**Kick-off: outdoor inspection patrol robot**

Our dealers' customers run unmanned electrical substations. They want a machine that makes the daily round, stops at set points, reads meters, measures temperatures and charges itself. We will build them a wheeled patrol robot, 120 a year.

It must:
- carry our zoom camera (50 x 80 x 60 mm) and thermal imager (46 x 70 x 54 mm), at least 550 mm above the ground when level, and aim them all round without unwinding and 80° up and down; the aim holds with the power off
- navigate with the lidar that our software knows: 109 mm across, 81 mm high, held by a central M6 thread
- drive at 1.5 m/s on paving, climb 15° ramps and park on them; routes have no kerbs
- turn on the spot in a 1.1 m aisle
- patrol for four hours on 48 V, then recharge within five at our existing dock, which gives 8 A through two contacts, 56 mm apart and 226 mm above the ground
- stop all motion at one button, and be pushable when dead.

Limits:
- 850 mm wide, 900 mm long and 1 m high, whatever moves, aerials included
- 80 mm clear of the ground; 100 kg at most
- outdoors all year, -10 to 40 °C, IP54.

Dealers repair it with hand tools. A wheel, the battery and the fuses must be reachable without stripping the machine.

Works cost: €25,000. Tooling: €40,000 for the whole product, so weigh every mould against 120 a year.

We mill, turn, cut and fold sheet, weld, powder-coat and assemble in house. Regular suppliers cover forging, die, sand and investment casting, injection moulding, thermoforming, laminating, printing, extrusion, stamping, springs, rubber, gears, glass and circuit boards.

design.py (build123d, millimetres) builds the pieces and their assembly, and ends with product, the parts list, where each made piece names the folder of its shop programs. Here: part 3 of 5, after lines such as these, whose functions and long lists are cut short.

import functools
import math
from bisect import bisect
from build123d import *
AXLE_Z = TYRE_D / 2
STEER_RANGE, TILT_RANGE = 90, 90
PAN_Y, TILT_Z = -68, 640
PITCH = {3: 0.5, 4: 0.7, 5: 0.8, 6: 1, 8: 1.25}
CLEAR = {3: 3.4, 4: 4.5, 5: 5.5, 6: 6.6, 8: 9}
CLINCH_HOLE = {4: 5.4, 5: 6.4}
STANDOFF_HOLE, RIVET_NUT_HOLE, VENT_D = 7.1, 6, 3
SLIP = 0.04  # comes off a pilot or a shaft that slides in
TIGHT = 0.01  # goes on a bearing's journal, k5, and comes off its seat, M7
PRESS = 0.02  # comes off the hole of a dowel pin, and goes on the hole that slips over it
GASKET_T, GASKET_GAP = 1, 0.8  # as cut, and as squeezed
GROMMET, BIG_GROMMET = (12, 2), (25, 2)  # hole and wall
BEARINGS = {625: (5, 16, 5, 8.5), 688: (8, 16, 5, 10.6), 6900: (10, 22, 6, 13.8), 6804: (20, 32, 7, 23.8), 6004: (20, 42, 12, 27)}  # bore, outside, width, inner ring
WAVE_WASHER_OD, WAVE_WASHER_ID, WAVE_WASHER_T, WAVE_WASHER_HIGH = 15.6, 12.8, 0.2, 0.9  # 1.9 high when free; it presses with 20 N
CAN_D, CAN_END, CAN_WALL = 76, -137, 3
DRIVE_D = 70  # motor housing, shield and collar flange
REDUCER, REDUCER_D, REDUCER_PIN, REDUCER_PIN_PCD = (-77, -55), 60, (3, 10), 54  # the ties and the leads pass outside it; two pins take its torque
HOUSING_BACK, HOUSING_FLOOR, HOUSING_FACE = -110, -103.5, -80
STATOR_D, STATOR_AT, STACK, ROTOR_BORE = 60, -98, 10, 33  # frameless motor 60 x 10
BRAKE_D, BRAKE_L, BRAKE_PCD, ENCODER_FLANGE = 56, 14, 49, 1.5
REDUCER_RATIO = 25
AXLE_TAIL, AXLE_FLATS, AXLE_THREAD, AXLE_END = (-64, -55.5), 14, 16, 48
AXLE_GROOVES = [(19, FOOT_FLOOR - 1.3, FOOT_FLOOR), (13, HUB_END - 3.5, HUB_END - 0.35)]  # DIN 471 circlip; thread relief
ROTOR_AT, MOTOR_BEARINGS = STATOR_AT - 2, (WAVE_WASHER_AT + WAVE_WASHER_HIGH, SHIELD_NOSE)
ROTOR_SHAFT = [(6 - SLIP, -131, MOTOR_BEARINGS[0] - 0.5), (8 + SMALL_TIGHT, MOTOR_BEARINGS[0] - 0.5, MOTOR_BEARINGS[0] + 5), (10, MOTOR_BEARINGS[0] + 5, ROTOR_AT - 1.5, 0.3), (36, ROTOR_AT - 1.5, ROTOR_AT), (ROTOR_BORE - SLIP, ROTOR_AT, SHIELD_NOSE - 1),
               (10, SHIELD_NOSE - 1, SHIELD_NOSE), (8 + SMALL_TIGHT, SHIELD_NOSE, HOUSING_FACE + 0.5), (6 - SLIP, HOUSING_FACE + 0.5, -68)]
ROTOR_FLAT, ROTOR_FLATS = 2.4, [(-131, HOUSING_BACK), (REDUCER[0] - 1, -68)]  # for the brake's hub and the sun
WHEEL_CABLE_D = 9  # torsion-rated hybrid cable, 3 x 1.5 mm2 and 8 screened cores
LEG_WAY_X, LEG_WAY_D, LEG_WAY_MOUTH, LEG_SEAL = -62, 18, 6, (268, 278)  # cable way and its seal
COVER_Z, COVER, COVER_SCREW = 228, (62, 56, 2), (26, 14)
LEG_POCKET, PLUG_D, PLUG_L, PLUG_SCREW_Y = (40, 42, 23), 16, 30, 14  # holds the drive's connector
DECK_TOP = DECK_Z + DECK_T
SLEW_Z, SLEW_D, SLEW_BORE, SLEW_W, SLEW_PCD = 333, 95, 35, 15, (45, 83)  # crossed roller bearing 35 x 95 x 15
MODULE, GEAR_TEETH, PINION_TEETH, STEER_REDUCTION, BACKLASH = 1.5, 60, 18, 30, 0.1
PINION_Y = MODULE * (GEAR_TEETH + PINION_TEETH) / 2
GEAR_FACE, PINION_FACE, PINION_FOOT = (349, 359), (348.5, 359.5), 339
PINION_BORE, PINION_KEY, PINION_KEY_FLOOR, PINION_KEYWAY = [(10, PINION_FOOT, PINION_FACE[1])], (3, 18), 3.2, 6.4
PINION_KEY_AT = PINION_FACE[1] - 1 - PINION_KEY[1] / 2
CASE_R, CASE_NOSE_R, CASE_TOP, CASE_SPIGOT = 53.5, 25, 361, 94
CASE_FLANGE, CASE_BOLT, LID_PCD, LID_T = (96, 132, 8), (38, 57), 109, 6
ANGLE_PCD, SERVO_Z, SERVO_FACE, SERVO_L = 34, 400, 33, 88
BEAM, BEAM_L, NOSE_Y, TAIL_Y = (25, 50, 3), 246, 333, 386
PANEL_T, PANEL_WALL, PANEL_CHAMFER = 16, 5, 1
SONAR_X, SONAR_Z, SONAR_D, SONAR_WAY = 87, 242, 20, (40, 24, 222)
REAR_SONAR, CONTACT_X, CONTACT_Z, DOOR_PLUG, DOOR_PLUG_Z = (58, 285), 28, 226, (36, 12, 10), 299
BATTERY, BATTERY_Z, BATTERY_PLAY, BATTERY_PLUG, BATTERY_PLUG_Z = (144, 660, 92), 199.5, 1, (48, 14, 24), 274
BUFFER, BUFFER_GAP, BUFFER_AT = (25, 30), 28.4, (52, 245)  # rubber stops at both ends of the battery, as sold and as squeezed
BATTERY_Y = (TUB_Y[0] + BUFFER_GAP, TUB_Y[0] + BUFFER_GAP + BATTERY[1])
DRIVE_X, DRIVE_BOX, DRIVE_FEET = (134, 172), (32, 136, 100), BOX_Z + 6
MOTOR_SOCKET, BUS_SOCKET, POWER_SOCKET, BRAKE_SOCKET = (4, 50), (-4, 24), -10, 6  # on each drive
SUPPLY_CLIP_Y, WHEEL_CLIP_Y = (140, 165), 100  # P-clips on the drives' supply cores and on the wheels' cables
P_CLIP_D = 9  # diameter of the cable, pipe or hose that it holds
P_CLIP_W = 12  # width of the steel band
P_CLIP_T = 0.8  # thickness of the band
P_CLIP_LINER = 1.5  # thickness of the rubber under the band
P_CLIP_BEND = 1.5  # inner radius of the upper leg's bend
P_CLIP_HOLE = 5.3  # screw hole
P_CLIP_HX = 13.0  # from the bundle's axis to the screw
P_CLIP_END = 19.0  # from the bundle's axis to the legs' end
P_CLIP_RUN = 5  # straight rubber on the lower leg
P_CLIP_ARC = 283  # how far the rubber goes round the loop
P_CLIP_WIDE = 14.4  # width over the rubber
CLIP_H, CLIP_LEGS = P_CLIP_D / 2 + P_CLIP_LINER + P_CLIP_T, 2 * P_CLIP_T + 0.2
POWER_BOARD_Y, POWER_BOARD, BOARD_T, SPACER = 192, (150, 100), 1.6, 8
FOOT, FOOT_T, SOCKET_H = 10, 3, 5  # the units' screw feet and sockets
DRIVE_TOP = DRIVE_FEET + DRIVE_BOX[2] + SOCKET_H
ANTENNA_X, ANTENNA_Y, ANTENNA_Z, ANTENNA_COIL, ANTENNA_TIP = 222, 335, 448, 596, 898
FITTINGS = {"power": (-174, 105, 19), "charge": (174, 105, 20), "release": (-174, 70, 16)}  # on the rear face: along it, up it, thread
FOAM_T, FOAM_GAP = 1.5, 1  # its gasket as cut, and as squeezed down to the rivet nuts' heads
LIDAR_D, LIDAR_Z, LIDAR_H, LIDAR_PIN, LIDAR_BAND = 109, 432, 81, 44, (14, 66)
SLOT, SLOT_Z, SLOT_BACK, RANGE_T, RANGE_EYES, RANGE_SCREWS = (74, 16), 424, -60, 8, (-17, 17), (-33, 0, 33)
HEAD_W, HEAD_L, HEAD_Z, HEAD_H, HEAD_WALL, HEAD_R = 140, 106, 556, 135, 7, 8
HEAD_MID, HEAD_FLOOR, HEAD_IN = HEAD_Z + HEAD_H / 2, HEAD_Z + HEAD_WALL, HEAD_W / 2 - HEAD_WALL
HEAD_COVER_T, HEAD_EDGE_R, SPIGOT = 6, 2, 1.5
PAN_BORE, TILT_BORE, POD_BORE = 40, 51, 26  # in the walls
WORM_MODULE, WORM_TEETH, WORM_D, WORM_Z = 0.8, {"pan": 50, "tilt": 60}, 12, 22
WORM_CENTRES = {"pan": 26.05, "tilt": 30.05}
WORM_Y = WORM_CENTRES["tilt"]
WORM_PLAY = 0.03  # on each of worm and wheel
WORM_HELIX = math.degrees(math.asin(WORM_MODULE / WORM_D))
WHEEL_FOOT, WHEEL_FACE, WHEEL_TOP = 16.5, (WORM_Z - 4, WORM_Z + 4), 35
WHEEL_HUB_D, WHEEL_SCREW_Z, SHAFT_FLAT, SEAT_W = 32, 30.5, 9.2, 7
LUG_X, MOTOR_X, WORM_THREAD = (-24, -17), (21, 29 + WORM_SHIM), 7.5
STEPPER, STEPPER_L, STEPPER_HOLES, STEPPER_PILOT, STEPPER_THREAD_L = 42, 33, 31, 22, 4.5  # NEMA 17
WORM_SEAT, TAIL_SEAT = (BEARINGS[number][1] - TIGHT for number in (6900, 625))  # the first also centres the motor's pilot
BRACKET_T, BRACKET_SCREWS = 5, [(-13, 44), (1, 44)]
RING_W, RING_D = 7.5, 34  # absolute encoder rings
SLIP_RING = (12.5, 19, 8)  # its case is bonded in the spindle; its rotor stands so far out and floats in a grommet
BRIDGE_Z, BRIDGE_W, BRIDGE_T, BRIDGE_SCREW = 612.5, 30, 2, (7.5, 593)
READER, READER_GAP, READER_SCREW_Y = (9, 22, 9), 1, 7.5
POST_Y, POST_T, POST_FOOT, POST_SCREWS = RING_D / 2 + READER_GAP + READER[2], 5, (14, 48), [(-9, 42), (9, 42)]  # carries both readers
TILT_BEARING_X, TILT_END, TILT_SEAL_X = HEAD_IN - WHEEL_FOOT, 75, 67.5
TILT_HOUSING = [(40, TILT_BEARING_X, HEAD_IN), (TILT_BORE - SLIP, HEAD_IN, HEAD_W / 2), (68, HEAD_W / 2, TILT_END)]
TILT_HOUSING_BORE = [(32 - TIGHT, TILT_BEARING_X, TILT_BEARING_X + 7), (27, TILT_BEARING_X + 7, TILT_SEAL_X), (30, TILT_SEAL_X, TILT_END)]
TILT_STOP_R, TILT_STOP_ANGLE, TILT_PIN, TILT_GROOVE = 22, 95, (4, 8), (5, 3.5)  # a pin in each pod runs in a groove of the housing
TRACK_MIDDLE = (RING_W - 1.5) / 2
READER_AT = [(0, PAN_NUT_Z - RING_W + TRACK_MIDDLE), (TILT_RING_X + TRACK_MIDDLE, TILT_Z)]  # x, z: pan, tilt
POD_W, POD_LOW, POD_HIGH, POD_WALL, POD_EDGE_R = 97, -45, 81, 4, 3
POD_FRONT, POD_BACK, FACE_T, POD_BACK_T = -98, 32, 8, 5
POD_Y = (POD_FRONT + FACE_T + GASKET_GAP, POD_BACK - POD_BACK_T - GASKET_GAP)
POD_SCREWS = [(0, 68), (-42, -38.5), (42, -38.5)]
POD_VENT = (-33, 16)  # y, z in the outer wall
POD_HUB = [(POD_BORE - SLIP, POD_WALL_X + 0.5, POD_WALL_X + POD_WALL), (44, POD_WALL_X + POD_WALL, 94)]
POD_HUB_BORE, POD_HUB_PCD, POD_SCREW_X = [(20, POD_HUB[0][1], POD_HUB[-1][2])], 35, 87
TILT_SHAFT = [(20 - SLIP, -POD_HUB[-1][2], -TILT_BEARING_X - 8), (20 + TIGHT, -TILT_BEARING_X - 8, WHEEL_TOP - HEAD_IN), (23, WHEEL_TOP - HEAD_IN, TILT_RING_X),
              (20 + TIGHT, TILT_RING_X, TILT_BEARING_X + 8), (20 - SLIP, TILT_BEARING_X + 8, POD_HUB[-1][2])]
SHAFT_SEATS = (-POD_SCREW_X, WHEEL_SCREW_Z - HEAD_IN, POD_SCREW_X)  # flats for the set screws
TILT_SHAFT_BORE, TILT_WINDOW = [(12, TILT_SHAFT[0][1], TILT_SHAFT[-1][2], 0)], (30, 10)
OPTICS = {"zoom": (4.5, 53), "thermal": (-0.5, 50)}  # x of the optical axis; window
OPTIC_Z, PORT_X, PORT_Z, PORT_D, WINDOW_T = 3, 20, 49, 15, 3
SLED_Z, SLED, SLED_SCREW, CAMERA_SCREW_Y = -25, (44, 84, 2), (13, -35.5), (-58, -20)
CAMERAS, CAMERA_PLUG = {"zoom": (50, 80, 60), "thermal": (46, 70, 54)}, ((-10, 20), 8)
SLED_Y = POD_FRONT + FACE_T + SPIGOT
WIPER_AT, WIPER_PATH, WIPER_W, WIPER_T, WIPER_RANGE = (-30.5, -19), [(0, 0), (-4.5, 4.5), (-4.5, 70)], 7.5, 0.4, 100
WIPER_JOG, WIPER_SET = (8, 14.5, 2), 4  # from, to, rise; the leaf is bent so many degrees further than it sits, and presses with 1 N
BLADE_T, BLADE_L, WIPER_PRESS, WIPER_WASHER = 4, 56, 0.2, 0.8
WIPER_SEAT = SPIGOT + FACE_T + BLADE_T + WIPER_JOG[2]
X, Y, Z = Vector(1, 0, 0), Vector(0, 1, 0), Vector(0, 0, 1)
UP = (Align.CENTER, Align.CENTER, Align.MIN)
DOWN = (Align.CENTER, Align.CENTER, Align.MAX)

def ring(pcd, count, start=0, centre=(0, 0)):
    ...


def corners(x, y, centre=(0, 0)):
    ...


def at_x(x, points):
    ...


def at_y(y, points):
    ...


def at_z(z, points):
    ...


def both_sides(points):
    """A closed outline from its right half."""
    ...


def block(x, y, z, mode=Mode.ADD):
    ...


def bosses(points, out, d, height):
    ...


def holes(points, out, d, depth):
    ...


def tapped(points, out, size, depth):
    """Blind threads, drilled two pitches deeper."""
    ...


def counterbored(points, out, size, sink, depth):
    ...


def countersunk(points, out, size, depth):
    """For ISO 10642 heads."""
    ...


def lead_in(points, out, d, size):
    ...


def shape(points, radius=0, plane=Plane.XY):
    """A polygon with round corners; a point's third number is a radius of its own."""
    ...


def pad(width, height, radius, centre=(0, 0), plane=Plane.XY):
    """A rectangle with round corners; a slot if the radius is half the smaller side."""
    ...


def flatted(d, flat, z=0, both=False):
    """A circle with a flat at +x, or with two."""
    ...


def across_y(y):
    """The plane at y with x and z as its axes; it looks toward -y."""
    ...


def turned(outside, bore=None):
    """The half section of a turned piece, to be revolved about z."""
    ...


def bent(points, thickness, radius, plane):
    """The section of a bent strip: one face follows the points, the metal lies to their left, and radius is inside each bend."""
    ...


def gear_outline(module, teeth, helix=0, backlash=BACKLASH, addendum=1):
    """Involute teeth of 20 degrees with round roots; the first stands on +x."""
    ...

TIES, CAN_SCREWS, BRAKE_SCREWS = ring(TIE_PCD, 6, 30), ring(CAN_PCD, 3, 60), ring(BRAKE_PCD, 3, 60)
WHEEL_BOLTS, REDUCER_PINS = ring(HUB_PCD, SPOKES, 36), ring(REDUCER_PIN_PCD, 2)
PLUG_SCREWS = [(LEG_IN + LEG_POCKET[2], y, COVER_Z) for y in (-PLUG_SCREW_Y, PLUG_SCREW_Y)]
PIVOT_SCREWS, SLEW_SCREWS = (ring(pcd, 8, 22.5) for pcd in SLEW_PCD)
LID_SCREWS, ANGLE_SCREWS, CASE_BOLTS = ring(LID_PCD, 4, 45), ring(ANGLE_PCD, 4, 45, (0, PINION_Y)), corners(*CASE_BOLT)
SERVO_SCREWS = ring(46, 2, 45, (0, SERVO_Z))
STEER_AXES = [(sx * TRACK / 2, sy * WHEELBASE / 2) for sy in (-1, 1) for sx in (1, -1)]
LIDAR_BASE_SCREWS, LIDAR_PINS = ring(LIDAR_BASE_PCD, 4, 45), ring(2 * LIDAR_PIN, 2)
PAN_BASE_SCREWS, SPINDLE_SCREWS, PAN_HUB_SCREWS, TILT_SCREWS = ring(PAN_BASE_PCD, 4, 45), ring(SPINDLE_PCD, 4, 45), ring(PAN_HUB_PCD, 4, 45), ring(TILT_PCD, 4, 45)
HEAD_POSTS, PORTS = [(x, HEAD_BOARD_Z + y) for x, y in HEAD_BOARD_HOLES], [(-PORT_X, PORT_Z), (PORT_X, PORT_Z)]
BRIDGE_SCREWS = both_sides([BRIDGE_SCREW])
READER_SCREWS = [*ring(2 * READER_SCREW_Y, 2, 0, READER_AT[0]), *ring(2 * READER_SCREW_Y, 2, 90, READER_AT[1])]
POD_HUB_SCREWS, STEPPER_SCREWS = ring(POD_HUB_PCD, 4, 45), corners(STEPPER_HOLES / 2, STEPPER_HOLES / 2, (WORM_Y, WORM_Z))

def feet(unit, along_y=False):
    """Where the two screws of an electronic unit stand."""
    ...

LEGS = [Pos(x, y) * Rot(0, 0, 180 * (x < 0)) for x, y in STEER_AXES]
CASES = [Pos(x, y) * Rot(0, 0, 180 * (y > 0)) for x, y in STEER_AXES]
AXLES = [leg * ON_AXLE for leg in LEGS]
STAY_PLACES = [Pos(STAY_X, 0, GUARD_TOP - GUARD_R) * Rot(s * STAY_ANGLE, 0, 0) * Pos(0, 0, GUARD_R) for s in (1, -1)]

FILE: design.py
def make_worm_bracket():
    half, inner, outer = STEPPER / 2, WORM_Y - 5.5, WORM_Y + 11  # the foot keeps clear of the axis's hub and of the motor's screws
    ear_x, ear_y = (v + 5 for v in BRACKET_SCREWS[-1])
    with BuildPart() as bracket:
        block(MOTOR_X, (WORM_Y - half, WORM_Y + half), (0, WORM_Z + half))
        extrude(shape([(LUG_X[0], inner), (MOTOR_X[0], inner), (MOTOR_X[0], outer), (ear_x, outer, 4.5), (ear_x, ear_y, 3), (LUG_X[0], ear_y)]), BRACKET_T)
        block(LUG_X, (WORM_Y - 10.5, WORM_Y + 10.5), (0, WORM_Z + 10.5))
        extrude(pad(18, 14, 3, (WORM_Y - half - 1.5, WORM_Z), Plane.YZ.offset(MOTOR_X[0])), MOTOR_X[1] - MOTOR_X[0], mode=Mode.SUBTRACT)  # clears the wheel
        holes([(MOTOR_X[1], WORM_Y, WORM_Z)], X, WORM_SEAT, MOTOR_X[1] - MOTOR_X[0])
        lead_in([(MOTOR_X[1], WORM_Y, WORM_Z)], X, WORM_SEAT, 0.5)
        holes([(LUG_X[1], WORM_Y, WORM_Z)], X, TAIL_SEAT, BEARINGS[625][2])
        holes([(LUG_X[1], WORM_Y, WORM_Z)], X, 12, LUG_X[1] - LUG_X[0])
        holes(at_x(MOTOR_X[1], STEPPER_SCREWS), X, CLEAR[3], MOTOR_X[1] - MOTOR_X[0])
        holes(at_z(BRACKET_T, BRACKET_SCREWS), Z, 4, BRACKET_T)
    return bracket.part


def make_sensor_bridge():
    """Takes the slip ring's rotor round with the head, through a grommet that lets it float."""
    top = BRIDGE_Z + BRIDGE_T
    with BuildPart() as bridge:
        extrude(bent([(HEAD_IN, BRIDGE_SCREW[1] - 8), (HEAD_IN, top), (-12, top)], BRIDGE_T, BRIDGE_T, Plane.XZ), BRIDGE_W / 2, both=True)
        holes([(0, 0, top)], Z, *GROMMET)
        holes(at_x(HEAD_IN, BRIDGE_SCREWS), X, CLINCH_HOLE[4], BRIDGE_T)
    return bridge.part


def make_reader_post():
    """Both readers look from it at their rings, with the same face and the same gap."""
    (_, pan), (tilt, _), (half, heel), reach = *READER_AT, POST_FOOT, READER[1] / 2 + 1
    side = [(-half, HEAD_FLOOR), (half, HEAD_FLOOR), (half, pan - 10, 7), (tilt + 4.5, TILT_Z - reach - 4), (tilt + 4.5, TILT_Z + reach), (tilt - 9, TILT_Z + reach), (-half, pan + 6)]
    with BuildPart() as post:
        extrude(shape(side, plane=across_y(POST_Y + POST_T)), POST_T)
        block((-half, half), (POST_Y, heel), (HEAD_FLOOR, HEAD_FLOOR + BRACKET_T))
        holes(at_y(POST_Y + POST_T, READER_SCREWS), Y, CLEAR[3], POST_T)
        holes(at_z(HEAD_FLOOR, POST_SCREWS), -Z, 4, BRACKET_T)
    return post.part

def make_tilt_housing():
    with BuildPart() as housing:
        revolve(turned(TILT_HOUSING, TILT_HOUSING_BORE), Axis.Z)
        counterbored(at_z(TILT_END, TILT_SCREWS), Z, 3, 3, TILT_END - HEAD_W / 2)
        with BuildSketch(Plane.XY.offset(TILT_END)):
            SlotArc(CenterArc((0, 0), TILT_STOP_R, -TILT_STOP_ANGLE, 2 * TILT_STOP_ANGLE, mode=Mode.PRIVATE), TILT_GROOVE[0])
        extrude(amount=-TILT_GROOVE[1], mode=Mode.SUBTRACT)
    return housing.part


def make_tilt_shaft():
    with BuildPart() as shaft:
        revolve(turned(TILT_SHAFT, TILT_SHAFT_BORE), Axis.Z)
        for z in SHAFT_SEATS:
            block((SHAFT_FLAT, 12), (-10, 10), (z - SEAT_W / 2, z + SEAT_W / 2), Mode.SUBTRACT)
        extrude(pad(*TILT_WINDOW[::-1], TILT_WINDOW[1] / 2, plane=Plane.YZ), 12, mode=Mode.SUBTRACT)  # the pods' cables enter here
    return shaft.part


# ================================================================ pods; x and y of the flat pieces are the robot's x and z
def make_pod_hub():
    with BuildPart() as hub:
        revolve(turned(POD_HUB, POD_HUB_BORE), Axis.Z)
        tapped(at_z(POD_HUB[1][1], POD_HUB_SCREWS), -Z, 3, 7)
        holes([(POD_HUB[1][0] / 2, 0, POD_SCREW_X)], X, 5, 16)
    return hub.part


def pod_arch(inset=0, plane=Plane.XY):
    radius = POD_W / 2 - inset
    with BuildSketch(plane) as arch:
        with Locations((0, POD_HIGH - POD_W / 2)):
            Circle(radius)
            Rectangle(2 * radius, POD_HIGH - POD_W / 2 - POD_LOW - inset, align=(Align.CENTER, Align.MAX))
        if not inset:
            fillet(arch.vertices().group_by(Axis.Y)[0], 6)
    return arch.sketch


def pod_room(play=0, plane=Plane.XY):
    """The hollow of the pod's section, between the ribs that take the screws."""
    with BuildSketch(plane) as room:
        add(pod_arch(POD_WALL + play))
        for x, z in POD_SCREWS:
            add(pad(9 + 2 * play + 20 * (x != 0), 29 + 2 * play, 4.5 + play, (x + math.copysign(10, x) * (x != 0), z + math.copysign(10, z))), mode=Mode.SUBTRACT)
        offset(amount=-2)
        offset(amount=2)
    return room.sketch


def pod_body(side):
    wall = -side * POD_W / 2
    with BuildPart() as body:
        extrude(pod_arch(0, across_y(POD_Y[1])), POD_Y[1] - POD_Y[0])
        extrude(pod_room(0, across_y(POD_Y[1])), POD_Y[1] - POD_Y[0], mode=Mode.SUBTRACT)
        for y, out in zip(POD_Y, (-Y, Y)):
            tapped(at_y(y, POD_SCREWS), out, 3, 8.5)
        holes([(wall, 0, 0)], -side * X, POD_BORE, POD_WALL)
        countersunk(at_x(wall, POD_HUB_SCREWS), -side * X, 3, POD_WALL)
        holes([(wall, -TILT_STOP_R, 0)], -side * X, TILT_PIN[0] - PRESS, POD_WALL)
        holes(at_x(-wall, [POD_VENT]), side * X, 6, POD_WALL)
    return body.part


def make_right_pod_body():
    return pod_body(1)


def make_left_pod_body():
    return pod_body(-1)


def make_pod_gasket():
    with BuildPart() as gasket:
        extrude(pod_arch(), GASKET_T)
        extrude(pod_room(), GASKET_T, mode=Mode.SUBTRACT)
        holes(at_z(GASKET_T, POD_SCREWS), Z, CLEAR[3], GASKET_T)
    return gasket.part


def faceplate(optic):
    x, window = OPTICS[optic]
    with BuildPart() as plate:
        extrude(pod_arch(), FACE_T)
        fillet(plate.edges().group_by(Axis.Z)[-1], POD_EDGE_R)
        extrude(pod_room(0.4), -SPIGOT)
        counterbored(at_z(FACE_T, POD_SCREWS), Z, 3, 4.5, FACE_T)
        holes([(x, OPTIC_Z, FACE_T)], Z, window + 0.2, WINDOW_T)
        holes([(x, OPTIC_Z, FACE_T)], Z, window - 6, FACE_T + SPIGOT)
        holes(at_z(FACE_T, PORTS), Z, PORT_D + 0.2, WINDOW_T)
        holes(at_z(FACE_T, PORTS), Z, 12, FACE_T + SPIGOT)
        tapped([(x + s * SLED_SCREW[0], SLED_SCREW[1], -SPIGOT) for s in (-1, 1)], -Z, 3, 5)
        if optic == "zoom":
            holes([(*WIPER_AT, FACE_T)], Z, 8, FACE_T + SPIGOT)  # M8 for the wiper's bush
    return plate.part


def make_zoom_faceplate():
    return faceplate("zoom")


def make_thermal_faceplate():
    return faceplate("thermal")


def make_pod_back():
    with BuildPart() as back:
        extrude(pod_arch(), POD_BACK_T)
        fillet(back.edges().group_by(Axis.Z)[-1], POD_EDGE_R)
        extrude(pod_room(0.4), -SPIGOT)
        extrude(pad(76, 78, 8, (0, 10), Plane.XY.offset(POD_BACK_T - 3)), -POD_BACK_T, mode=Mode.SUBTRACT)
        counterbored(at_z(POD_BACK_T, POD_SCREWS), Z, 3, 3, POD_BACK_T)
    return back.part


def make_camera_sled():
    width, length, thick = SLED
    with BuildPart() as sled:
        extrude(bent([(SLED_Y + length, SLED_Z), (SLED_Y, SLED_Z), (SLED_Y, SLED_SCREW[1] - 4.5)], thick, thick, Plane.YZ), width / 2, both=True)
        holes([(s * SLED_SCREW[0], SLED_Y, SLED_SCREW[1]) for s in (-1, 1)], -Y, CLEAR[3], thick)
        for y in CAMERA_SCREW_Y:  # slots set the lens to its window
            extrude(pad(CLEAR[3], CLEAR[3] + 3, CLEAR[3] / 2, (0, y), Plane.XY.offset(SLED_Z)), -thick, mode=Mode.SUBTRACT)
    return sled.part


def make_wiper_arm():
    """A leaf spring; its jog is bent further than it sits."""
    start, end, rise = WIPER_JOG
    with BuildPart() as arm:
        extrude(bent([(-10, rise), (start, rise), (end, 0), (WIPER_PATH[-1][1] + 10, 0)], WIPER_T, 4 * WIPER_T, Plane.YZ), 2 * WIPER_W, both=True)
        with BuildSketch(Plane.XY.offset(-1)):
            Circle(5)
            for a, b in zip(WIPER_PATH, WIPER_PATH[1:]):
                SlotCenterPoint((Vector(a) + Vector(b)) / 2, b, WIPER_W)
            add(flatted(4.2, 1.6), mode=Mode.SUBTRACT)
        extrude(amount=rise + 2, mode=Mode.INTERSECT)
    return arm.part


def make_wiper_blade():
    """The lip is drawn straight; on the glass it folds over."""
    x, end = WIPER_PATH[-1]
    with BuildPart() as blade:
        section = both_sides([(0.4, -WIPER_PRESS), (0.9, BLADE_T / 2), (2, BLADE_T / 2), (2, BLADE_T)])
        extrude(shape([(x + u, z) for u, z in section], plane=across_y(end + 1)), BLADE_L)
    return blade.part


# ================================================================ standard parts
SOCKET_HEADS = {3: (5.5, 2.5), 4: (7, 3), 5: (8.5, 4), 6: (10, 5), 8: (13, 6)}  # ISO 4762: head, key
BUTTON_HEADS = {3: (5.7, 1.65, 2), 4: (7.6, 2.2, 2.5)}  # ISO 7380: head, its height, key


def rod(d, start, end, mode=Mode.ADD):
    with Locations((0, 0, min(start, end))):
        Cylinder(d / 2, abs(end - start), align=UP, mode=mode)


def hexagon(across, start, end, mode=Mode.ADD):
    extrude(shape(ring(across / math.cos(math.pi / 6), 6), plane=Plane.XY.offset(start)), end - start, mode=mode)


def sleeve(*steps, bore=0):
    """A plain round part from steps (diameter, from, to)."""
    with BuildPart() as part:
        for step in steps:
            rod(*step)
        if bore:
            rod(bore, min(s[1] for s in steps), max(s[2] for s in steps), Mode.SUBTRACT)
    return part.part


def make_cap_screw(size, length):
    head, key = SOCKET_HEADS[size]
    with BuildPart() as screw:
        rod(head, 0, size)
        rod(size, -length, 0)
        hexagon(key, size * 0.45, size, Mode.SUBTRACT)
    return screw.part


def make_button_screw(size, length):
    head, height, key = BUTTON_HEADS[size]
    with BuildPart() as screw:
        rod(head, 0, height)
        fillet(screw.edges().group_by(Axis.Z)[-1], 0.8 * height)
        rod(size, -length, 0)
        hexagon(key, height * 0.35, height, Mode.SUBTRACT)
    return screw.part


def make_flat_screw(size, length):
    with BuildPart() as screw:
        Cone(size / 2, 1.12 * size, 0.62 * size, align=DOWN)
        rod(size, -length, 0)
        hexagon(BUTTON_HEADS[size][2], -0.4 * size, 0, Mode.SUBTRACT)
    return screw.part


def make_set_screw(size, length):
    with BuildPart() as screw:
        rod(size, -length, 0)
        chamfer(screw.edges().group_by(Axis.Z)[0], 0.12 * size)
        hexagon(size / 2, -length / 3, 0, Mode.SUBTRACT)
    return screw.part


def make_tapping_screw(length):
    return sleeve((2.9, -length, 0), (5.5, 0, 2.4))


def make_nut(size, across, height, collar=0):
    with BuildPart() as nut:
        hexagon(across, 0, height - collar)
        if collar:
            rod(0.95 * across, height - collar, height)
        rod(size, 0, height, Mode.SUBTRACT)
    return nut.part


def make_clinch_nut(size):
    return sleeve((CLINCH_HOLE[size], -0.9, 0), ({4: 7.9, 5: 8.7}[size], 0, 2), bore=size)


def make_spacer():
    with BuildPart() as spacer:
        hexagon(5.5, 0, SPACER)
        rod(3, -6, 0)
        rod(3, SPACER - 6, SPACER, Mode.SUBTRACT)
    return spacer.part


def make_dowel(d, length):
    with BuildPart() as dowel:
        rod(d, 0, length)
        chamfer(dowel.edges().filter_by(GeomType.CIRCLE), min(0.5, d / 10))
    return dowel.part


def make_key(width, length):
    with BuildPart() as key:
        extrude(pad(width, length, width / 2, plane=Plane.YZ), width)
    return key.part


def make_inner_ring(number):
    bore, _, width, inner = BEARINGS[number]
    return sleeve((inner, 0, width), bore=bore)


def make_outer_ring(number):
    _, outside, width, inner = BEARINGS[number]
    with BuildPart() as outer:
        rod(outside, 0, width)
        rod(inner + 0.2, 0, width, Mode.SUBTRACT)
        for z in (0, width - 0.3):  # the seals lie below the rings' faces
            rod(outside - (inner - BEARINGS[number][0]), z, z + 0.3, Mode.SUBTRACT)
    return outer.part


def make_shaft_seal(shaft, bore, width):
    """The lips are at z = 0 and 2 short of the other end."""
    r, rim = shaft / 2, bore / 2
    with BuildPart() as seal:
        revolve(shape([(r, 0), (rim, 0), (rim, width), (rim - 1.2, width), (rim - 1.2, 1.5), (r + 2.2, 1.5), (r + 2.2, width - 1), (r + 1, width - 1), (r, width - 2), (r + 1, 1.5)], plane=Plane.XZ), Axis.Z)
    return seal.part


def make_o_ring(bore, cord):
    with BuildPart() as o_ring:
        Torus((bore + cord) / 2, cord / 2)
    return o_ring.part


def make_circlip():
    with BuildPart() as clip:
        with BuildSketch():
            with Locations((-0.5, 0)):
                Circle(11.6)
            with Locations((11, 0)):
                RectangleRounded(6, 10, 2)
            Circle(AXLE_GROOVES[0][0] / 2, mode=Mode.SUBTRACT)
            with Locations((11, 0)):
                Rectangle(8, 1.5, mode=Mode.SUBTRACT)
            with Locations((12, -2.7), (12, 2.7)):
                Circle(1, mode=Mode.SUBTRACT)
        extrude(amount=1.2)
    return clip.part


def make_grommet(hole, wall):
    return sleeve((hole + 4, -2, 0), (hole, 0, wall), (hole + 4, wall, wall + 2), bore=hole - 4)


def make_rivet_nut():
    """M4; the collar that setting folds behind the wall is left out."""
    with BuildPart() as nut:
        add(sleeve((RIVET_NUT_HOLE, -10, 0), (9, 0, FOAM_GAP), bore=4))
        rod(4.7, -5.5, FOAM_GAP, Mode.SUBTRACT)
    return nut.part


def make_wave_washer():
    wave, turns = (WAVE_WASHER_HIGH - WAVE_WASHER_T) / 2, [math.radians(a) for a in range(0, 360, 10)]
    rims = [Edge.make_spline([(d / 2 * math.cos(a), d / 2 * math.sin(a), wave + wave * math.cos(3 * a)) for a in turns], periodic=True) for d in (WAVE_WASHER_ID, WAVE_WASHER_OD)]
    with BuildPart() as washer:
        extrude(Face.make_surface_from_curves(*rims), WAVE_WASHER_T, dir=Z)
    return washer.part


def make_p_clip_band():
    r, b = P_CLIP_D / 2 + P_CLIP_LINER + P_CLIP_T / 2, P_CLIP_BEND + P_CLIP_T / 2  # to the middle of the band: the loop, the upper leg's bend
    zl, zu = r + P_CLIP_T / 2, 1.5 * P_CLIP_T + 0.2
    fall = math.asin((zl - zu - b) / (r + b))
    xb = (r + b) * math.cos(fall)
    deg = math.degrees(fall)
    with BuildPart() as band:
        with BuildLine(Plane.XZ) as path:
            Line((P_CLIP_END, P_CLIP_T / 2), (0, P_CLIP_T / 2))
            CenterArc((0, zl), r, -90, -270 - deg)
            CenterArc((xb, zu + b), b, 180 - deg, 90 + deg)
            Line((xb, zu), (P_CLIP_END, zu))
        with BuildSketch(Plane(origin=(P_CLIP_END, 0, P_CLIP_T / 2), x_dir=(0, 1, 0), z_dir=(-1, 0, 0))):
            Rectangle(P_CLIP_W, P_CLIP_T)
        sweep(path=path.line)
        with Locations((P_CLIP_HX, 0)):
            Cylinder(P_CLIP_HOLE / 2, 10, mode=Mode.SUBTRACT)
        fillet(band.edges().filter_by(Axis.Z).group_by(Axis.X)[-1], 0.4 * P_CLIP_W)  # the legs' rounded ends
    return band.part


def make_p_clip_liner():
    r = P_CLIP_D / 2 + P_CLIP_LINER  # the band's inside
    zl = r + P_CLIP_T
    with BuildPart() as liner:
        with BuildSketch(Plane.YZ) as channel:  # a channel that grips the band's edges
            with Locations((0, (P_CLIP_T + P_CLIP_LINER - 0.8) / 2)):
                Rectangle(P_CLIP_WIDE, P_CLIP_T + P_CLIP_LINER + 0.8)
            with Locations((0, P_CLIP_T / 2)):
                Rectangle(P_CLIP_W + 0.1, P_CLIP_T + 0.1, mode=Mode.SUBTRACT)
            with Locations((0, -0.5)):
                Rectangle(P_CLIP_W - 4, 1.2, mode=Mode.SUBTRACT)
        extrude(amount=P_CLIP_RUN)
        revolve(channel.sketch, axis=Axis((0, 0, zl), (0, 1, 0)), revolution_arc=P_CLIP_ARC)
        split(bisect_by=Plane.XY)  # the screw presses the lips flat on the face below
    return liner.part


def make_buffer():
    with BuildPart() as buffer:
        rod(BUFFER[0], 0, BUFFER[1])
        fillet(buffer.edges().group_by(Axis.Z)[-1], 3)
        rod(6, -6, 0)
    return buffer.part


def make_tube_plug():
    with BuildPart() as plug:
        extrude(pad(*BEAM[:2], 2), 5)
        extrude(pad(BEAM[0] - 2 * BEAM[2], BEAM[1] - 2 * BEAM[2], 2), -12)
        extrude(pad(BEAM[0] - 10, BEAM[1] - 10, 2), -12, mode=Mode.SUBTRACT)
    return plug.part


# ================================================================ bought units of the wheel and steering drives
def make_stator():
    return sleeve((STATOR_D, STATOR_AT, STATOR_AT + STACK), bore=43)


def make_windings():
    with BuildPart() as windings:
        for z in (STATOR_AT - 4.5, STATOR_AT + STACK):
            rod(STATOR_D - 3.6, z, z + 4.5)
            rod(45.6, z, z + 4.5, Mode.SUBTRACT)
        rims = windings.edges().filter_by(GeomType.CIRCLE).group_by(Axis.Z)
        chamfer(rims[0] + rims[-1], 1.3)
    return windings.part


def make_rotor():
    with BuildPart() as rotor:
        rod(41.8, ROTOR_AT, ROTOR_AT + STACK + 4)
        rod(ROTOR_BORE, ROTOR_AT, ROTOR_AT + STACK + 4, Mode.SUBTRACT)
    return rotor.part


def on_rotor_shaft(d, start, end):
    """A hub on one of the rotor shaft's flats."""
    with BuildPart() as hub:
        rod(d, start, end)
        extrude(flatted(6, ROTOR_FLAT + 0.02, start), end - start, mode=Mode.SUBTRACT)
    return hub.part


def make_brake_body():
    back = HOUSING_BACK - BRAKE_L
    with BuildPart() as brake:
        rod(BRAKE_D, back, HOUSING_BACK)
        rod(42, HOUSING_BACK - 5.4, HOUSING_BACK, Mode.SUBTRACT)
        rod(10, back, HOUSING_BACK, Mode.SUBTRACT)
        holes(at_z(back, BRAKE_SCREWS), -Z, 3.2, BRAKE_L)
    return brake.part


def make_brake_disc():
    return on_rotor_shaft(41, HOUSING_BACK - 5.2, HOUSING_BACK - 1.2)


def make_encoder_reader():
    face = HOUSING_BACK - BRAKE_L
    with BuildPart() as reader:
        rod(BRAKE_D, face - ENCODER_FLANGE, face)
        rod(30, CAN_END + CAN_WALL + 0.8, face)
        rod(13, ROTOR_SHAFT[0][1] - 0.6, face, Mode.SUBTRACT)
        holes(at_z(face, BRAKE_SCREWS), Z, 3.2, ENCODER_FLANGE)
    return reader.part


def make_encoder_magnet():
    return on_rotor_shaft(12, ROTOR_SHAFT[0][1], HOUSING_BACK - BRAKE_L - 1)


def make_reducer_ring():
    start, end = REDUCER
    with BuildPart() as reducer:
        rod(REDUCER_D, start, end)
        rod(36 - SLIP, start - 1.4, start)
        rod(42 - SLIP, end, end + 1.5)
        rod(12.4, start - 2, end, Mode.SUBTRACT)
        rod(30.2, AXLE_TAIL[0] - 2.2, end + 2, Mode.SUBTRACT)
        holes(at_z(end, REDUCER_PINS), Z, REDUCER_PIN[0] + PRESS, 7)
    return reducer.part


def make_reducer_sun():
    return on_rotor_shaft(12, REDUCER[0], AXLE_TAIL[0] - 2.3)


def make_reducer_carrier():
    with BuildPart() as carrier:
        rod(30, AXLE_TAIL[0] - 2, AXLE_TAIL[1] - 0.5)
        add(Rot(0, 0, 90) * Solid.extrude(flatted(18, AXLE_FLATS / 2, AXLE_TAIL[0] - 0.5, both=True).face(), Z * 10), mode=Mode.SUBTRACT)
    return carrier.part


def make_drive_connector():
    floor = PLUG_SCREWS[0][0]
    with BuildPart() as connector:
        bosses([(LEG_WAY_X, 0, COVER_Z - PLUG_L / 2)], Z, PLUG_D, PLUG_L)
        block((floor - 2, floor), (-PLUG_SCREW_Y - 4, PLUG_SCREW_Y + 4), (COVER_Z - 6, COVER_Z + 6))
        holes(PLUG_SCREWS, X, CLEAR[3], 2)
    return connector.part


def make_slew_outer():
    with BuildPart() as outer:
        revolve(shape([(33.25, 0), (SLEW_D / 2 - 0.7, 0), (SLEW_D / 2, 0.7), (SLEW_D / 2, SLEW_W), (33.25, SLEW_W), (33.25, 11.7), (37.45, SLEW_W / 2), (33.25, 3.3)], plane=Plane.XZ), Axis.Z)
        holes(at_z(SLEW_W, SLEW_SCREWS), Z, 8, 4.4)
        holes(at_z(SLEW_W, SLEW_SCREWS), Z, CLEAR[4], SLEW_W)
    return outer.part


def make_slew_inner():
    """The crossed rollers are drawn as one ridge."""
    with BuildPart() as inner:
        revolve(shape([(SLEW_BORE / 2, 0), (32.75, 0), (32.75, 3.05), (37.2, SLEW_W / 2), (32.75, 11.95), (32.75, SLEW_W), (SLEW_BORE / 2, SLEW_W)], plane=Plane.XZ), Axis.Z)
        holes(at_z(SLEW_W, PIVOT_SCREWS), Z, 4, SLEW_W)
    return inner.part


def make_angle_housing():
    foot, face = CASE_TOP + LID_T, PINION_Y + SERVO_FACE
    with BuildPart() as housing:
        bosses([(0, PINION_Y, foot - 2)], Z, 26 - SLIP, 2)
        bosses([(0, PINION_Y, foot)], Z, 42, SERVO_Z - 21 - foot)
        extrude(pad(42, 42, 4, (0, SERVO_Z), across_y(face)), SERVO_FACE + 21)
        holes([(0, PINION_Y, foot - 2)], -Z, 10.2, SERVO_Z + 8 - foot)
        holes([(0, face, SERVO_Z)], Y, 16.2, SERVO_FACE)
        holes([(0, face, SERVO_Z)], Y, 30, 3)
        holes(at_z(foot, ANGLE_SCREWS), -Z, 4, 8)
        holes(at_y(face, SERVO_SCREWS), Y, 4, 8)
    return housing.part


def make_angle_output():
    with BuildPart() as shaft:
        rod(10 - TIGHT, PINION_FOOT + 0.3, SERVO_Z + 5)
        rod(13, PINION_FACE[1], CASE_TOP + LID_T - 2.3)
        holes([(0, 0, PINION_FOOT)], -Z, 4, 11)
        extrude(pad(*PINION_KEY, PINION_KEY[0] / 2, (0, PINION_KEY_AT), Plane.YZ.offset(PINION_KEY_FLOOR)), 3, mode=Mode.SUBTRACT)
    return shaft.part


def make_angle_input():
    """Along z from the motor's face."""
    with BuildPart() as hub:
        rod(16, 3.5, SERVO_FACE - 5.2)
        extrude(flatted(8, 3.5, 3.5), 22, mode=Mode.SUBTRACT)
    return hub.part


def make_servo_case():
    """The shaft points along z from the flange at z = 0."""
    with BuildPart() as case:
        extrude(pad(40, 40, 3), -SERVO_L)
        rod(30 - SLIP, 0, 2.5)
        for x, y in ring(46, 4, 45):  # room for the screws' heads
            extrude(pad(14, 14, 4, (x + math.copysign(3, x), y + math.copysign(3, y)), Plane.XY.offset(-5)), -SERVO_L, mode=Mode.SUBTRACT)
        holes(at_z(0, ring(46, 4, 45)), Z, CLEAR[4], 5)
        rod(8.2, -20, 2.5, Mode.SUBTRACT)
        rod(16, -SERVO_L - 5, -SERVO_L)  # socket
    return case.part


def make_servo_shaft():
    with BuildPart() as shaft:
        rod(8, -19.5, 3.3)
        extrude(flatted(8, 3.5, 3.3), 21.7)
    return shaft.part


# ================================================================ bought units of the body
def boxed(unit, along_y=False, fins=0, sockets=()):
    """An electronic unit on two screw feet, with cooling grooves across its top and sockets (x, y) on it."""
    size = unit[1]
    with BuildPart() as box:
        extrude(pad(*size[:2], 2), size[2])
        if fins:
            with Locations((0, 0, size[2])):
                with GridLocations(0, 8, 1, fins):
                    Box(size[0], 4, 5, align=DOWN, mode=Mode.SUBTRACT)
        span = (min(size[0], 24), size[1] + 2 * FOOT) if along_y else (size[0] + 2 * FOOT, min(size[1], 24))
        extrude(pad(*span, 2), FOOT_T)
        holes(at_z(FOOT_T, feet(((0, 0), size), along_y)), Z, CLEAR[4], FOOT_T)
        if sockets:
            bosses(at_z(size[2], sockets), Z, 11, SOCKET_H)
    return box.part


def make_battery():
    """Its nose is chamfered to find the runners; handle and plug are on the end toward the door."""
    (width, _, height), (front, back), (plug_w, plug_l, plug_h) = BATTERY, BATTERY_Y, BATTERY_PLUG
    with BuildPart() as battery:
        extrude(pad(width, height, 3, (0, BATTERY_Z + height / 2), across_y(back)), back - front)
        chamfer(battery.edges().group_by(Axis.Y)[0], 2.5)
        block((-plug_w / 2, plug_w / 2), (back, back + plug_l), (BATTERY_PLUG_Z - plug_h / 2, BATTERY_PLUG_Z + plug_h / 2))
        grip = Plane((0, back, BATTERY_Z + 6))
        extrude(pad(116, 64, 12, plane=grip) - pad(100, 48, 6, plane=grip), 8)
    return battery.part


def make_door_plug():
    with BuildPart() as plug:
        extrude(pad(*DOOR_PLUG[:2], 2), -DOOR_PLUG[2])
    return plug.part


def make_sonar():
    with BuildPart() as sonar:
        rod(25, 0, 2)
        chamfer(sonar.edges().group_by(Axis.Z)[-1], 1)
        rod(SONAR_D - 0.1, -12, 0)
        rod(15, 0.5, 2, Mode.SUBTRACT)
    return sonar.part


def make_sonar_face():
    return sleeve((15, 0.5, 1.3))


def make_charging_contact():
    return sleeve((20.1, -PANEL_T, 0), (26, 0, 3))


def make_lidar():
    with BuildPart() as lidar:
        rod(LIDAR_D, 0, LIDAR_BAND[0])
        rod(LIDAR_D - 8, *LIDAR_BAND)
        rod(LIDAR_D, LIDAR_BAND[1], LIDAR_H)
        holes([(0, 0, 0)], -Z, 6, 11)
        holes(at_z(0, LIDAR_PINS), -Z, 4.05, 6)
    return lidar.part


def make_lidar_window():
    return sleeve((LIDAR_D - 2, *LIDAR_BAND), bore=LIDAR_D - 8)


def make_range_sensor():
    with BuildPart() as sensor:
        extrude(pad(SLOT[0] - 0.4, SLOT[1] - 0.4, 5), RANGE_T)
        for x in RANGE_EYES:
            extrude(pad(24, 9, 1, (x, 0), Plane.XY.offset(RANGE_T - 1)), 1, mode=Mode.SUBTRACT)
        holes([(x, 0, RANGE_T) for x in RANGE_SCREWS], Z, CLEAR[3], RANGE_T)
    return sensor.part


def make_range_eye():
    with BuildPart() as eye:
        extrude(pad(24, 9, 1), 1)
    return eye.part


def make_antenna():
    """A whip with a loading coil, on an M12 bulkhead thread."""
    coil, tip, turns, pitch, radius = ANTENNA_COIL - ANTENNA_Z, ANTENNA_TIP - ANTENNA_Z, 4, 9, 6
    with BuildPart() as antenna:
        rod(12, -12, 0)
        rod(20, 0, 8)
        with Locations((0, 0, 8)):
            Cone(8, 2.5, 32, align=UP)
        rod(3, 40, coil)
        path = Edge.make_helix(pitch, turns * pitch, radius, (0, 0, coil))
        sweep(Plane(path @ 0, z_dir=path % 0) * Face(Wire.make_circle(1.3)), path, is_frenet=True)
        for z in (coil, coil + turns * pitch):
            block((-2, radius + 2), (-2, 2), (z - 2, z + 2))
        rod(3, coil + turns * pitch, tip - 16)
        rod(5, tip - 16, tip)
    return antenna.part


def make_stop_body():
    with BuildPart() as body:
        rod(29.5, 0, 11)
        rod(22, -13, 0)
        rod(18.3, 5, 11, Mode.SUBTRACT)
    return body.part


def make_stop_head():
    with BuildPart() as head:
        rod(40, 20, 39)
        fillet(head.edges().group_by(Axis.Z)[-1], 9.5)
        rod(18, 10, 20)
    return head.part


def make_stop_contacts():
    with BuildPart() as contacts:
        block((-14.75, 14.75), (-14.75, 14.75), (-19, -13))
        block((-10, 10), (-19, 19), (-47, -19))
    return contacts.part


def make_panel_fitting(name, collar, height):
    return sleeve((FITTINGS[name][2], -28, 0), (collar, 0, height))


# ================================================================ bought units of the head
def make_stepper():
    """The shaft points along z from the flange at z = 0."""
    with BuildPart() as motor:
        Box(STEPPER, STEPPER, STEPPER_L, align=DOWN)
        chamfer(motor.edges().filter_by(Axis.Z), 4)
        rod(STEPPER_PILOT - SLIP, 0, 2)
        rod(5.2, -6, 2, Mode.SUBTRACT)
        rod(15, 1.4, 2, Mode.SUBTRACT)
        holes(at_z(0, corners(STEPPER_HOLES / 2, STEPPER_HOLES / 2)), Z, 3, STEPPER_THREAD_L)
    return motor.part


def make_stepper_shaft():
    with BuildPart() as shaft:
        rod(5, -5.8, 7)
        extrude(flatted(5, 2, 7), 15)
    return shaft.part


def worm_wheel(axis):
    """A catalogue wheel with a throated rim, bored and tapped by its seller. Its flanks envelop the worm; they are drawn as a helical gear's."""
    reach, teeth, centres = WHEEL_FACE[1] - WORM_Z, WORM_TEETH[axis], WORM_CENTRES[axis]
    twist = math.degrees(reach * math.tan(math.radians(WORM_HELIX)) / (centres - WORM_D / 2))
    outline = Rot(0, 0, 90 - twist) * gear_outline(WORM_MODULE, teeth, WORM_HELIX, WORM_PLAY, addendum=1.5)
    with BuildPart() as wheel:
        add(Pos(0, 0, WHEEL_FACE[0]) * Solid.extrude_linear_with_rotation(outline, (0, 0, 0), Z * 2 * reach, 2 * twist))
        with Locations((0, 0, WORM_Z)):
            Torus(centres, WORM_D / 2 - WORM_MODULE, mode=Mode.SUBTRACT)
        revolve(turned([(23.5, WHEEL_FOOT, WHEEL_FACE[0]), (WHEEL_HUB_D + 4, *WHEEL_FACE, 0), (WHEEL_HUB_D, WHEEL_FACE[1], WHEEL_TOP)]), Axis.Z)
        holes([(0, 0, WHEEL_TOP)], Z, 20, WHEEL_TOP)
        lead_in([(0, 0, WHEEL_TOP)], Z, 20, 0.5)
        lead_in([(0, 0, WHEEL_FOOT)], -Z, 20, 0.5)
        holes([(0, -WHEEL_HUB_D / 2, WHEEL_SCREW_Z)], -Y, 5, 10)
    return wheel.part


def make_pan_wheel():
    return worm_wheel("pan")


def make_worm_wheel():
    return worm_wheel("tilt")


def make_encoder_ring():
    return sleeve((RING_D, 0, 2 * TRACK_MIDDLE), (23.5, 2 * TRACK_MIDDLE, RING_W), bore=20 + SLIP)


def make_ring_reader():
    with BuildPart() as reader:
        Box(*READER, align=UP)
        holes([(0, s * READER_SCREW_Y, 0) for s in (-1, 1)], -Z, 3, 6)
    return reader.part


def make_slip_ring_case():
    """Its upper end lies on z = 0."""
    with BuildPart() as case:
        rod(SLIP_RING[0], -SLIP_RING[1], 0)
        rod(8.2, -10, 0, Mode.SUBTRACT)
    return case.part


def make_slip_ring_rotor():
    return sleeve((8, -9.8, SLIP_RING[2]))


def make_camera(optic):
    """x and z from the optical axis."""
    (width, length, height), floor, front = CAMERAS[optic], SLED_Z - OPTIC_Z, SLED_Y + 1.5
    with BuildPart() as camera:
        block((-width / 2, width / 2), (front + 10, front + length), (floor, floor + height))
        bosses([(0, front + 10, 0)], -Y, OPTICS[optic][1] - 9, 10)
        block((-8, 8), (front + length, CAMERA_PLUG[1]), CAMERA_PLUG[0])  # sockets
        holes([(0, y, floor) for y in CAMERA_SCREW_Y], -Z, 3, 6)
    return camera.part


def make_window(optic):
    return sleeve((OPTICS[optic][1], -WINDOW_T, 0))


def make_port():
    with BuildPart() as port:
        rod(PORT_D, -WINDOW_T, 0)
        rod(11.9, -18, -WINDOW_T)
        rod(PORT_D - 5, -0.6, 0, Mode.SUBTRACT)
    return port.part


def make_pod_vent():
    with BuildPart() as vent:
        hexagon(10, 0, 2.5)
        rod(6, -6, 0)
    return vent.part

def make_wiper_motor():
    """Its M8 bush is screwed into the faceplate, whose back is z = 0."""
    with BuildPart() as motor:
        rod(16, -38, 0)
        rod(8, 0, FACE_T + SPIGOT + 1)
        rod(5.1, -5, FACE_T + SPIGOT + 1, Mode.SUBTRACT)
    return motor.part


def make_wiper_shaft():
    flat = WIPER_T + WIPER_WASHER - 0.1
    with BuildPart() as shaft:
        rod(5, -4.8, WIPER_SEAT)
        extrude(flatted(4, 1.5, WIPER_SEAT), flat)
        rod(3, WIPER_SEAT + flat, WIPER_SEAT + flat + 4.6)
    return shaft.part


# ================================================================ placing and naming copies
HERE = [Location()]
WHITE, BLACK, GREY, SLATE = "#f3f1f6 paint", "#16181b paint", "#43443e paint", "#2b3437 paint"
CORNERS = ["front right", "front left", "rear right", "rear left"]
PER_SET = {  # copies in each corner, end, lamp, worm stage or pod, where there are several
    "Wheel bolt": 5, "Wheel bearing inner": 2, "Wheel bearing outer": 2, "Motor bearing inner": 2, "Motor bearing outer": 2, "Brake screw": 3, "Tie screw": 6, "Reducer pin": 2, "Pivot dowel": 2, "Can screw": 3, "Connector screw": 2,
    "Leg cover screw": 4, "Leg bolt": 2, "Leg dowel": 2, "Stay screw": 4, "Mudguard screw": 2, "Mudguard nut": 2, "Pivot screw": 8, "Slewing ring screw": 8, "Gear screw": 8, "Lid screw": 4, "Case bolt": 4,
    "Angle gear screw": 4, "Servo screw": 2, "Outrigger": 2, "Battery runner": 2, "Battery buffer": 2, "Sonar": 2, "Sonar face": 2, "Lamp screw": 2, "Lamp board screw": 2, "Stepper screw": 4, "Bracket screw": 2, "Reader screw": 2,
    "Tilt housing screw": 4, "Pod hub screw": 4, "Pod gasket": 2, "Faceplate screw": 3, "Pod back screw": 3, "Sled screw": 2, "Camera screw": 2, "Head cover screw": 8,
}


def placed(piece, frames, spots=HERE):
    return [frame * spot * piece for frame in frames for spot in spots]


def lifts(*heights):
    return [Pos(0, 0, z) for z in heights]


def own(k, *names):
    """The copies that belong to the k-th corner, end, lamp, worm stage or pod."""
    return [f"{name}-{k * PER_SET.get(name, 1) + n + 1}" for name in names for n in range(PER_SET.get(name, 1))]


def every(name, count):
    return [f"{name}-{n + 1}" for n in range(count)]


def joined(how, firsts, seconds):
    return [[a, b, how] for a, b in zip(firsts, seconds * len(firsts) if len(seconds) == 1 else seconds)]


def put(copies, way=None, travel=60):
    return {"put": copies, "from": list(way), "travel": travel} if way is not None else {"put": copies}


def group(name, steps, way, travel):
    return [{"group": name, "steps": steps}, put(["@" + name], way, travel)]


def threads(size, points, way, depth, male=False, pitch=None):
    return [{"male": male, "d": size, "pitch": pitch or PITCH[size], "from": list(p), "to": list(Vector(p) + way * depth)} for p in points]


def made(name, material, finish, **more):
    return {name: {"folder": name.lower().replace(" ", "_"), "material": material, "finish": finish, **more}}


def standard(size, *names, **more):
    return {name: {"bought": size, **more} for name in names}


def bought(what, *parts):
    """A unit and its parts: name, material, finish, grams and, if it has any, threads."""
    return {name: {"bought": what, "material": material, "finish": finish, "grams": grams, **({"threads": rest[0]} if rest else {})} for name, material, finish, grams, *rest in parts}


def cable(d, *way, finish="black rubber", bend=3.4):
    """way: corners, each run of them after the name of the body that carries it. The corners are rounded to so many diameters."""
    spots, body = [], "frame"
    for item in way:
        if isinstance(item, str):
            body = item
        else:
            spots.append((body, Vector(item)))
    ways = [(b - a).normalized() for (_, a), (_, b) in zip(spots, spots[1:])]
    through = [(*spots[0], ways[0])]
    for (body, corner), before, after in zip(spots[1:], ways, ways[1:]):
        lead = bend * d * math.tan(math.radians(before.get_angle(after)) / 2)
        through += [(body, corner - before * lead, before), (body, corner + after * lead, after)]
    through.append((*spots[-1], ways[-1]))
    kept = [b for a, b in zip([None, *through], through) if a is None or (b[1] - a[1]).dot(a[2]) > 0.5]
    return {"d": d, "finish": finish, "through": [[body, [round(v, 2) for v in p], [round(v, 3) for v in w]] for body, p, w in kept]}


def spots_in(frame, *points):
    return [(frame * Pos(p)).position for p in points]


# ================================================================ what each corner adds to the product
def corner_bodies(k):
    name = CORNERS[k]
    return {
        f"{name} leg": own(k, "Leg", "Leg cable seal", "Leg gasket", "Leg cover", "Leg cover screw", "Drive connector", "Connector screw", "Collar", "Wheel bearing outer", "Axle seal", "Reducer ring", "Reducer pin", "Wave washer", "Motor shield", "Motor housing", "Motor bearing outer",
                           "Stator", "Windings", "Brake body", "Encoder reader", "Brake screw", "Tie screw", "Motor can", "Can O-ring", "Can screw", "Steering arm", "Leg bolt", "Leg dowel", "Guard stay", "Stay screw",
                           "Mudguard", "Mudguard screw", "Mudguard nut", "Pivot", "Pivot dowel", "Pivot screw", "Slewing ring inner", "Steering gear", "Gear screw", "Gear cable seal", "Stop pin"),
        f"{name} wheel": own(k, "Tyre", "Rim", "Wheel bolt", "Hub", "Hub key", "Axle", "Axle washer", "Axle nut", "Circlip", "Wheel bearing inner", "Reducer carrier"),
        f"{name} rotor": own(k, "Rotor shaft", "Rotor", "Motor bearing inner", "Reducer sun", "Brake disc", "Encoder magnet"),
        f"{name} pinion": own(k, "Steering pinion", "Pinion key", "Pinion washer", "Pinion screw", "Angle gear output"),
        f"{name} servo": own(k, "Servo shaft", "Angle gear input"),
    }


def corner_joints(k):
    name, (x, y) = CORNERS[k], STEER_AXES[k]
    pinion, hinge = spots_in(CASES[k], (0, PINION_Y, SERVO_Z))[0], {"type": "hinge"}
    return [
        {"name": f"{name} steer", **hinge, "on": "frame", "moves": f"{name} leg", "at": [x, y, SLEW_Z], "axis": [0, 0, 1], "range": [-STEER_RANGE, STEER_RANGE]},
        {"name": f"{name} wheel", **hinge, "on": f"{name} leg", "moves": f"{name} wheel", "at": [x, y, AXLE_Z], "axis": [1, 0, 0]},
        {"name": f"{name} rotor", **hinge, "on": f"{name} leg", "moves": f"{name} rotor", "at": list(spots_in(AXLES[k], (0, 0, STATOR_AT))[0]), "axis": [1, 0, 0]},
        {"name": f"{name} pinion", **hinge, "on": "frame", "moves": f"{name} pinion", "at": list(pinion), "axis": [0, 0, 1]},
        {"name": f"{name} servo", **hinge, "on": "frame", "moves": f"{name} servo", "at": list(pinion), "axis": [0, 1, 0]},
    ]


def corner_couples(k):
    name = CORNERS[k]
    return [
        {"follows": f"{name} rotor", "drive": f"{name} wheel", "ratio": REDUCER_RATIO, "between": own(k, "Reducer sun", "Reducer carrier"), "unit": True},
        {"follows": f"{name} pinion", "drive": f"{name} steer", "ratio": -GEAR_TEETH / PINION_TEETH, "between": own(k, "Steering pinion", "Steering gear")},
        {"follows": f"{name} servo", "drive": f"{name} pinion", "ratio": STEER_REDUCTION, "between": own(k, "Angle gear input", "Angle gear output"), "unit": True},
    ]


def corner_joins(k):
    pairs = {
        "press": [("Tyre", "Rim"), ("Wheel bearing inner", "Axle"), ("Wheel bearing outer", "Collar"), ("Axle seal", "Collar"), ("Hub key", "Axle"), ("Motor bearing inner", "Rotor shaft"), ("Leg dowel", "Leg"), ("Leg cable seal", "Leg"),
                  ("Reducer pin", "Collar"), ("Pivot dowel", "Pivot"), ("Gear cable seal", "Steering gear"), ("Stop pin", "Steering gear"), ("Pinion key", "Angle gear output"), ("Steering seal", "Gear case")],
        # Of the brake disc only the hub is bonded; the disc floats on it
        "glue": [("Stator", "Motor housing"), ("Rotor", "Rotor shaft"), ("Reducer sun", "Rotor shaft"), ("Encoder magnet", "Rotor shaft"), ("Brake disc", "Rotor shaft")],
        "snap": [("Circlip", "Axle"), ("Lid grommet", "Gear lid")],
    }
    return [*(join for how, listed in pairs.items() for a, b in listed for join in joined(how, own(k, a), own(k, b))), *joined("press", own(k, "Motor bearing outer")[1:], own(k, "Motor shield"))]


def corner_order(k):
    name, (x, y) = CORNERS[k], STEER_AXES[k]
    out, inboard = X * math.copysign(1, x), Y * math.copysign(1, -y)
    aside, mine = Z.cross(out), functools.partial(own, k)
    bearing = lambda kind, n: mine(f"{kind} bearing inner", f"{kind} bearing outer")[n::2]
    # A tube through the empty inboard seat backs the outboard bearing's inner ring while the axle goes in. The inboard bearing follows, pressed on both rings at once, with collar and axle each backed in the nest
    axle = [put(mine("Collar")), put(mine("Reducer pin"), -out), put(bearing("Wheel", 1), out), put(mine("Axle seal"), out), put(mine("Axle"), out, 80), put(bearing("Wheel", 0), -out), put(mine("Circlip"), -out, 30), put(mine("Hub key"), Z, 40)]
    motor = [put(mine("Motor housing")), put(mine("Wave washer"), out), put(mine("Stator", "Windings"), out),
             *group(f"{name} rotor", [put(mine("Rotor shaft")), put(mine("Rotor"), out), put(bearing("Motor", 0), -out)], out, 80),
             *group(f"{name} shield", [put(mine("Motor shield")), put(bearing("Motor", 1), -out)], out, 40),
             put(mine("Brake disc"), -out), put(mine("Brake body"), -out), put(mine("Encoder magnet"), -out), put(mine("Encoder reader"), -out), put(mine("Brake screw"), -out)]
    leg = [put(mine("Leg")), put(mine("Leg dowel"), Z), *group(f"{name} axle", axle, -out, 140), put(mine("Reducer ring", "Reducer sun", "Reducer carrier"), -out), *group(f"{name} motor", motor, -out, 60),
           put(mine("Tie screw"), out, 120), put(mine("Can O-ring"), -out, 80), put(mine("Motor can"), -out, 80), put(mine("Can screw"), -out),
           put(mine("Drive connector"), -out), put(mine("Connector screw"), -out), put(mine("Leg cable seal"), Z), put(mine("Leg gasket"), -out), put(mine("Leg cover"), -out), put(mine("Leg cover screw"), -out),
           put(mine("Steering arm"), Z), put(mine("Leg bolt"), Z), *group(f"{name} pivot", [put(mine("Pivot")), put(mine("Pivot dowel")[:1], -Z), put(mine("Pivot dowel")[1:], Z)], Z, 40)]
    lid = [put(mine("Gear lid")), put(mine("Lid grommet"), Z), put(mine("Angle gear housing", "Angle gear input", "Angle gear output"), Z), put(mine("Angle gear screw"), -Z),
           put(mine("Pinion key"), out * math.copysign(1, -x * y), 20), put(mine("Steering pinion"), -Z), put(mine("Pinion washer"), -Z), put(mine("Pinion screw"), -Z)]
    steering = [put(mine("Gear case")), put(mine("Steering seal"), -Z), put(mine("Slewing ring outer", "Slewing ring inner"), Z), put(mine("Slewing ring screw"), Z),
                put(mine("Steering gear"), Z), put(mine("Gear screw"), Z), put(mine("Stop pin"), Z), put(mine("Gear cable seal"), Z),
                *group(f"{name} lid", lid, Z, 40), put(mine("Lid screw"), Z, 90), put(mine("Servo case", "Servo shaft"), inboard), put(mine("Servo screw"), inboard, 120)]
    guard = [put(mine("Guard stay")), put(mine("Mudguard"), -Z, 40)]
    for stay, screw, nut in zip(STAY_PLACES, mine("Mudguard screw"), mine("Mudguard nut")):
        radial = Plane(LEGS[k] * stay).z_dir
        guard += [put([screw], radial, 16), put([nut], -radial, 20)]
    return [*group(f"{name} steering", steering, Z, 60), put(mine("Case bolt"), Z, 120), *group(f"{name} leg", leg, -Z, 80), put(mine("Pivot screw"), -Z),
            *group(f"{name} guard", guard, -Z, 40), put(mine("Stay screw")[:2], -aside, 30), put(mine("Stay screw")[2:], aside, 30),
            put(mine("Hub"), out, 80), put(mine("Axle washer"), out), put(mine("Axle nut"), out), *group(f"{name} wheel", [put(mine("Rim")), put(mine("Tyre"), out, 90)], out, 120), put(mine("Wheel bolt"), out)]


def corner_cables(k):
    (x, y), leg = STEER_AXES[k], f"{CORNERS[k]} leg"
    sx, sy = math.copysign(1, x), math.copysign(1, y)
    inner, outer = (sx * (at + MOTOR_SOCKET[0]) for at in DRIVE_X)
    socket_y, clip, plug = sy * MOTOR_SOCKET[1], DECK_TOP + CLIP_H, COVER_Z - PLUG_L / 2
    servo_end = y - sy * (PINION_Y + SERVO_FACE + SERVO_L + 5)
    in_leg, gap = functools.partial(spots_in, LEGS[k]), AXLE_Z + (REDUCER_D + DRIVE_D) / 4
    loop = [(outer, sy * (WHEEL_CLIP_Y + 16), clip), (outer, sy * 150, 347), (outer, sy * 305, 347), (sx * 108, sy * 305, 347), (sx * 108, sy * 180, 347)]  # 500 lie free from the clip to the gear, and take the steering's twist
    return [
        cable(WHEEL_CABLE_D, (outer, socket_y, DRIVE_TOP), (outer, socket_y, clip), *loop, (x, y, CASE_TOP + 36), leg, *in_leg((0, 0, 305), (LEG_WAY_X, 0, 312.5), (LEG_WAY_X, 0, plug + PLUG_L)), bend=3.07),
        cable(5, (inner, socket_y, DRIVE_TOP), (inner, socket_y, SERVO_Z - 30), (inner + sx * 30, sy * 25, SERVO_Z), (x, sy * 25, SERVO_Z), (x, servo_end, SERVO_Z)),
        *(cable(2.5, leg, *in_leg((LEG_WAY_X, side, plug), (LEG_WAY_X, side, gap), (REDUCER[0] + 1, side, gap), (STATOR_AT + STACK + 3.5, side, AXLE_Z + 27.5))) for side in (-2.8, 0, 2.8)),  # the three phases
        cable(2, leg, *in_leg((LEG_WAY_X, 5.5, plug), (LEG_WAY_X, 5.5, gap), (-119, 5.5, gap), (-119, 12, AXLE_Z + 25.3)), finish="red rubber"),  # brake
        cable(2, leg, *in_leg((LEG_WAY_X, -5.5, plug), (LEG_WAY_X, -5.5, gap), (-129.5, -5.5, gap), (-129.5, -5.5, AXLE_Z + 14)), finish="grey rubber"),  # encoder
    ]
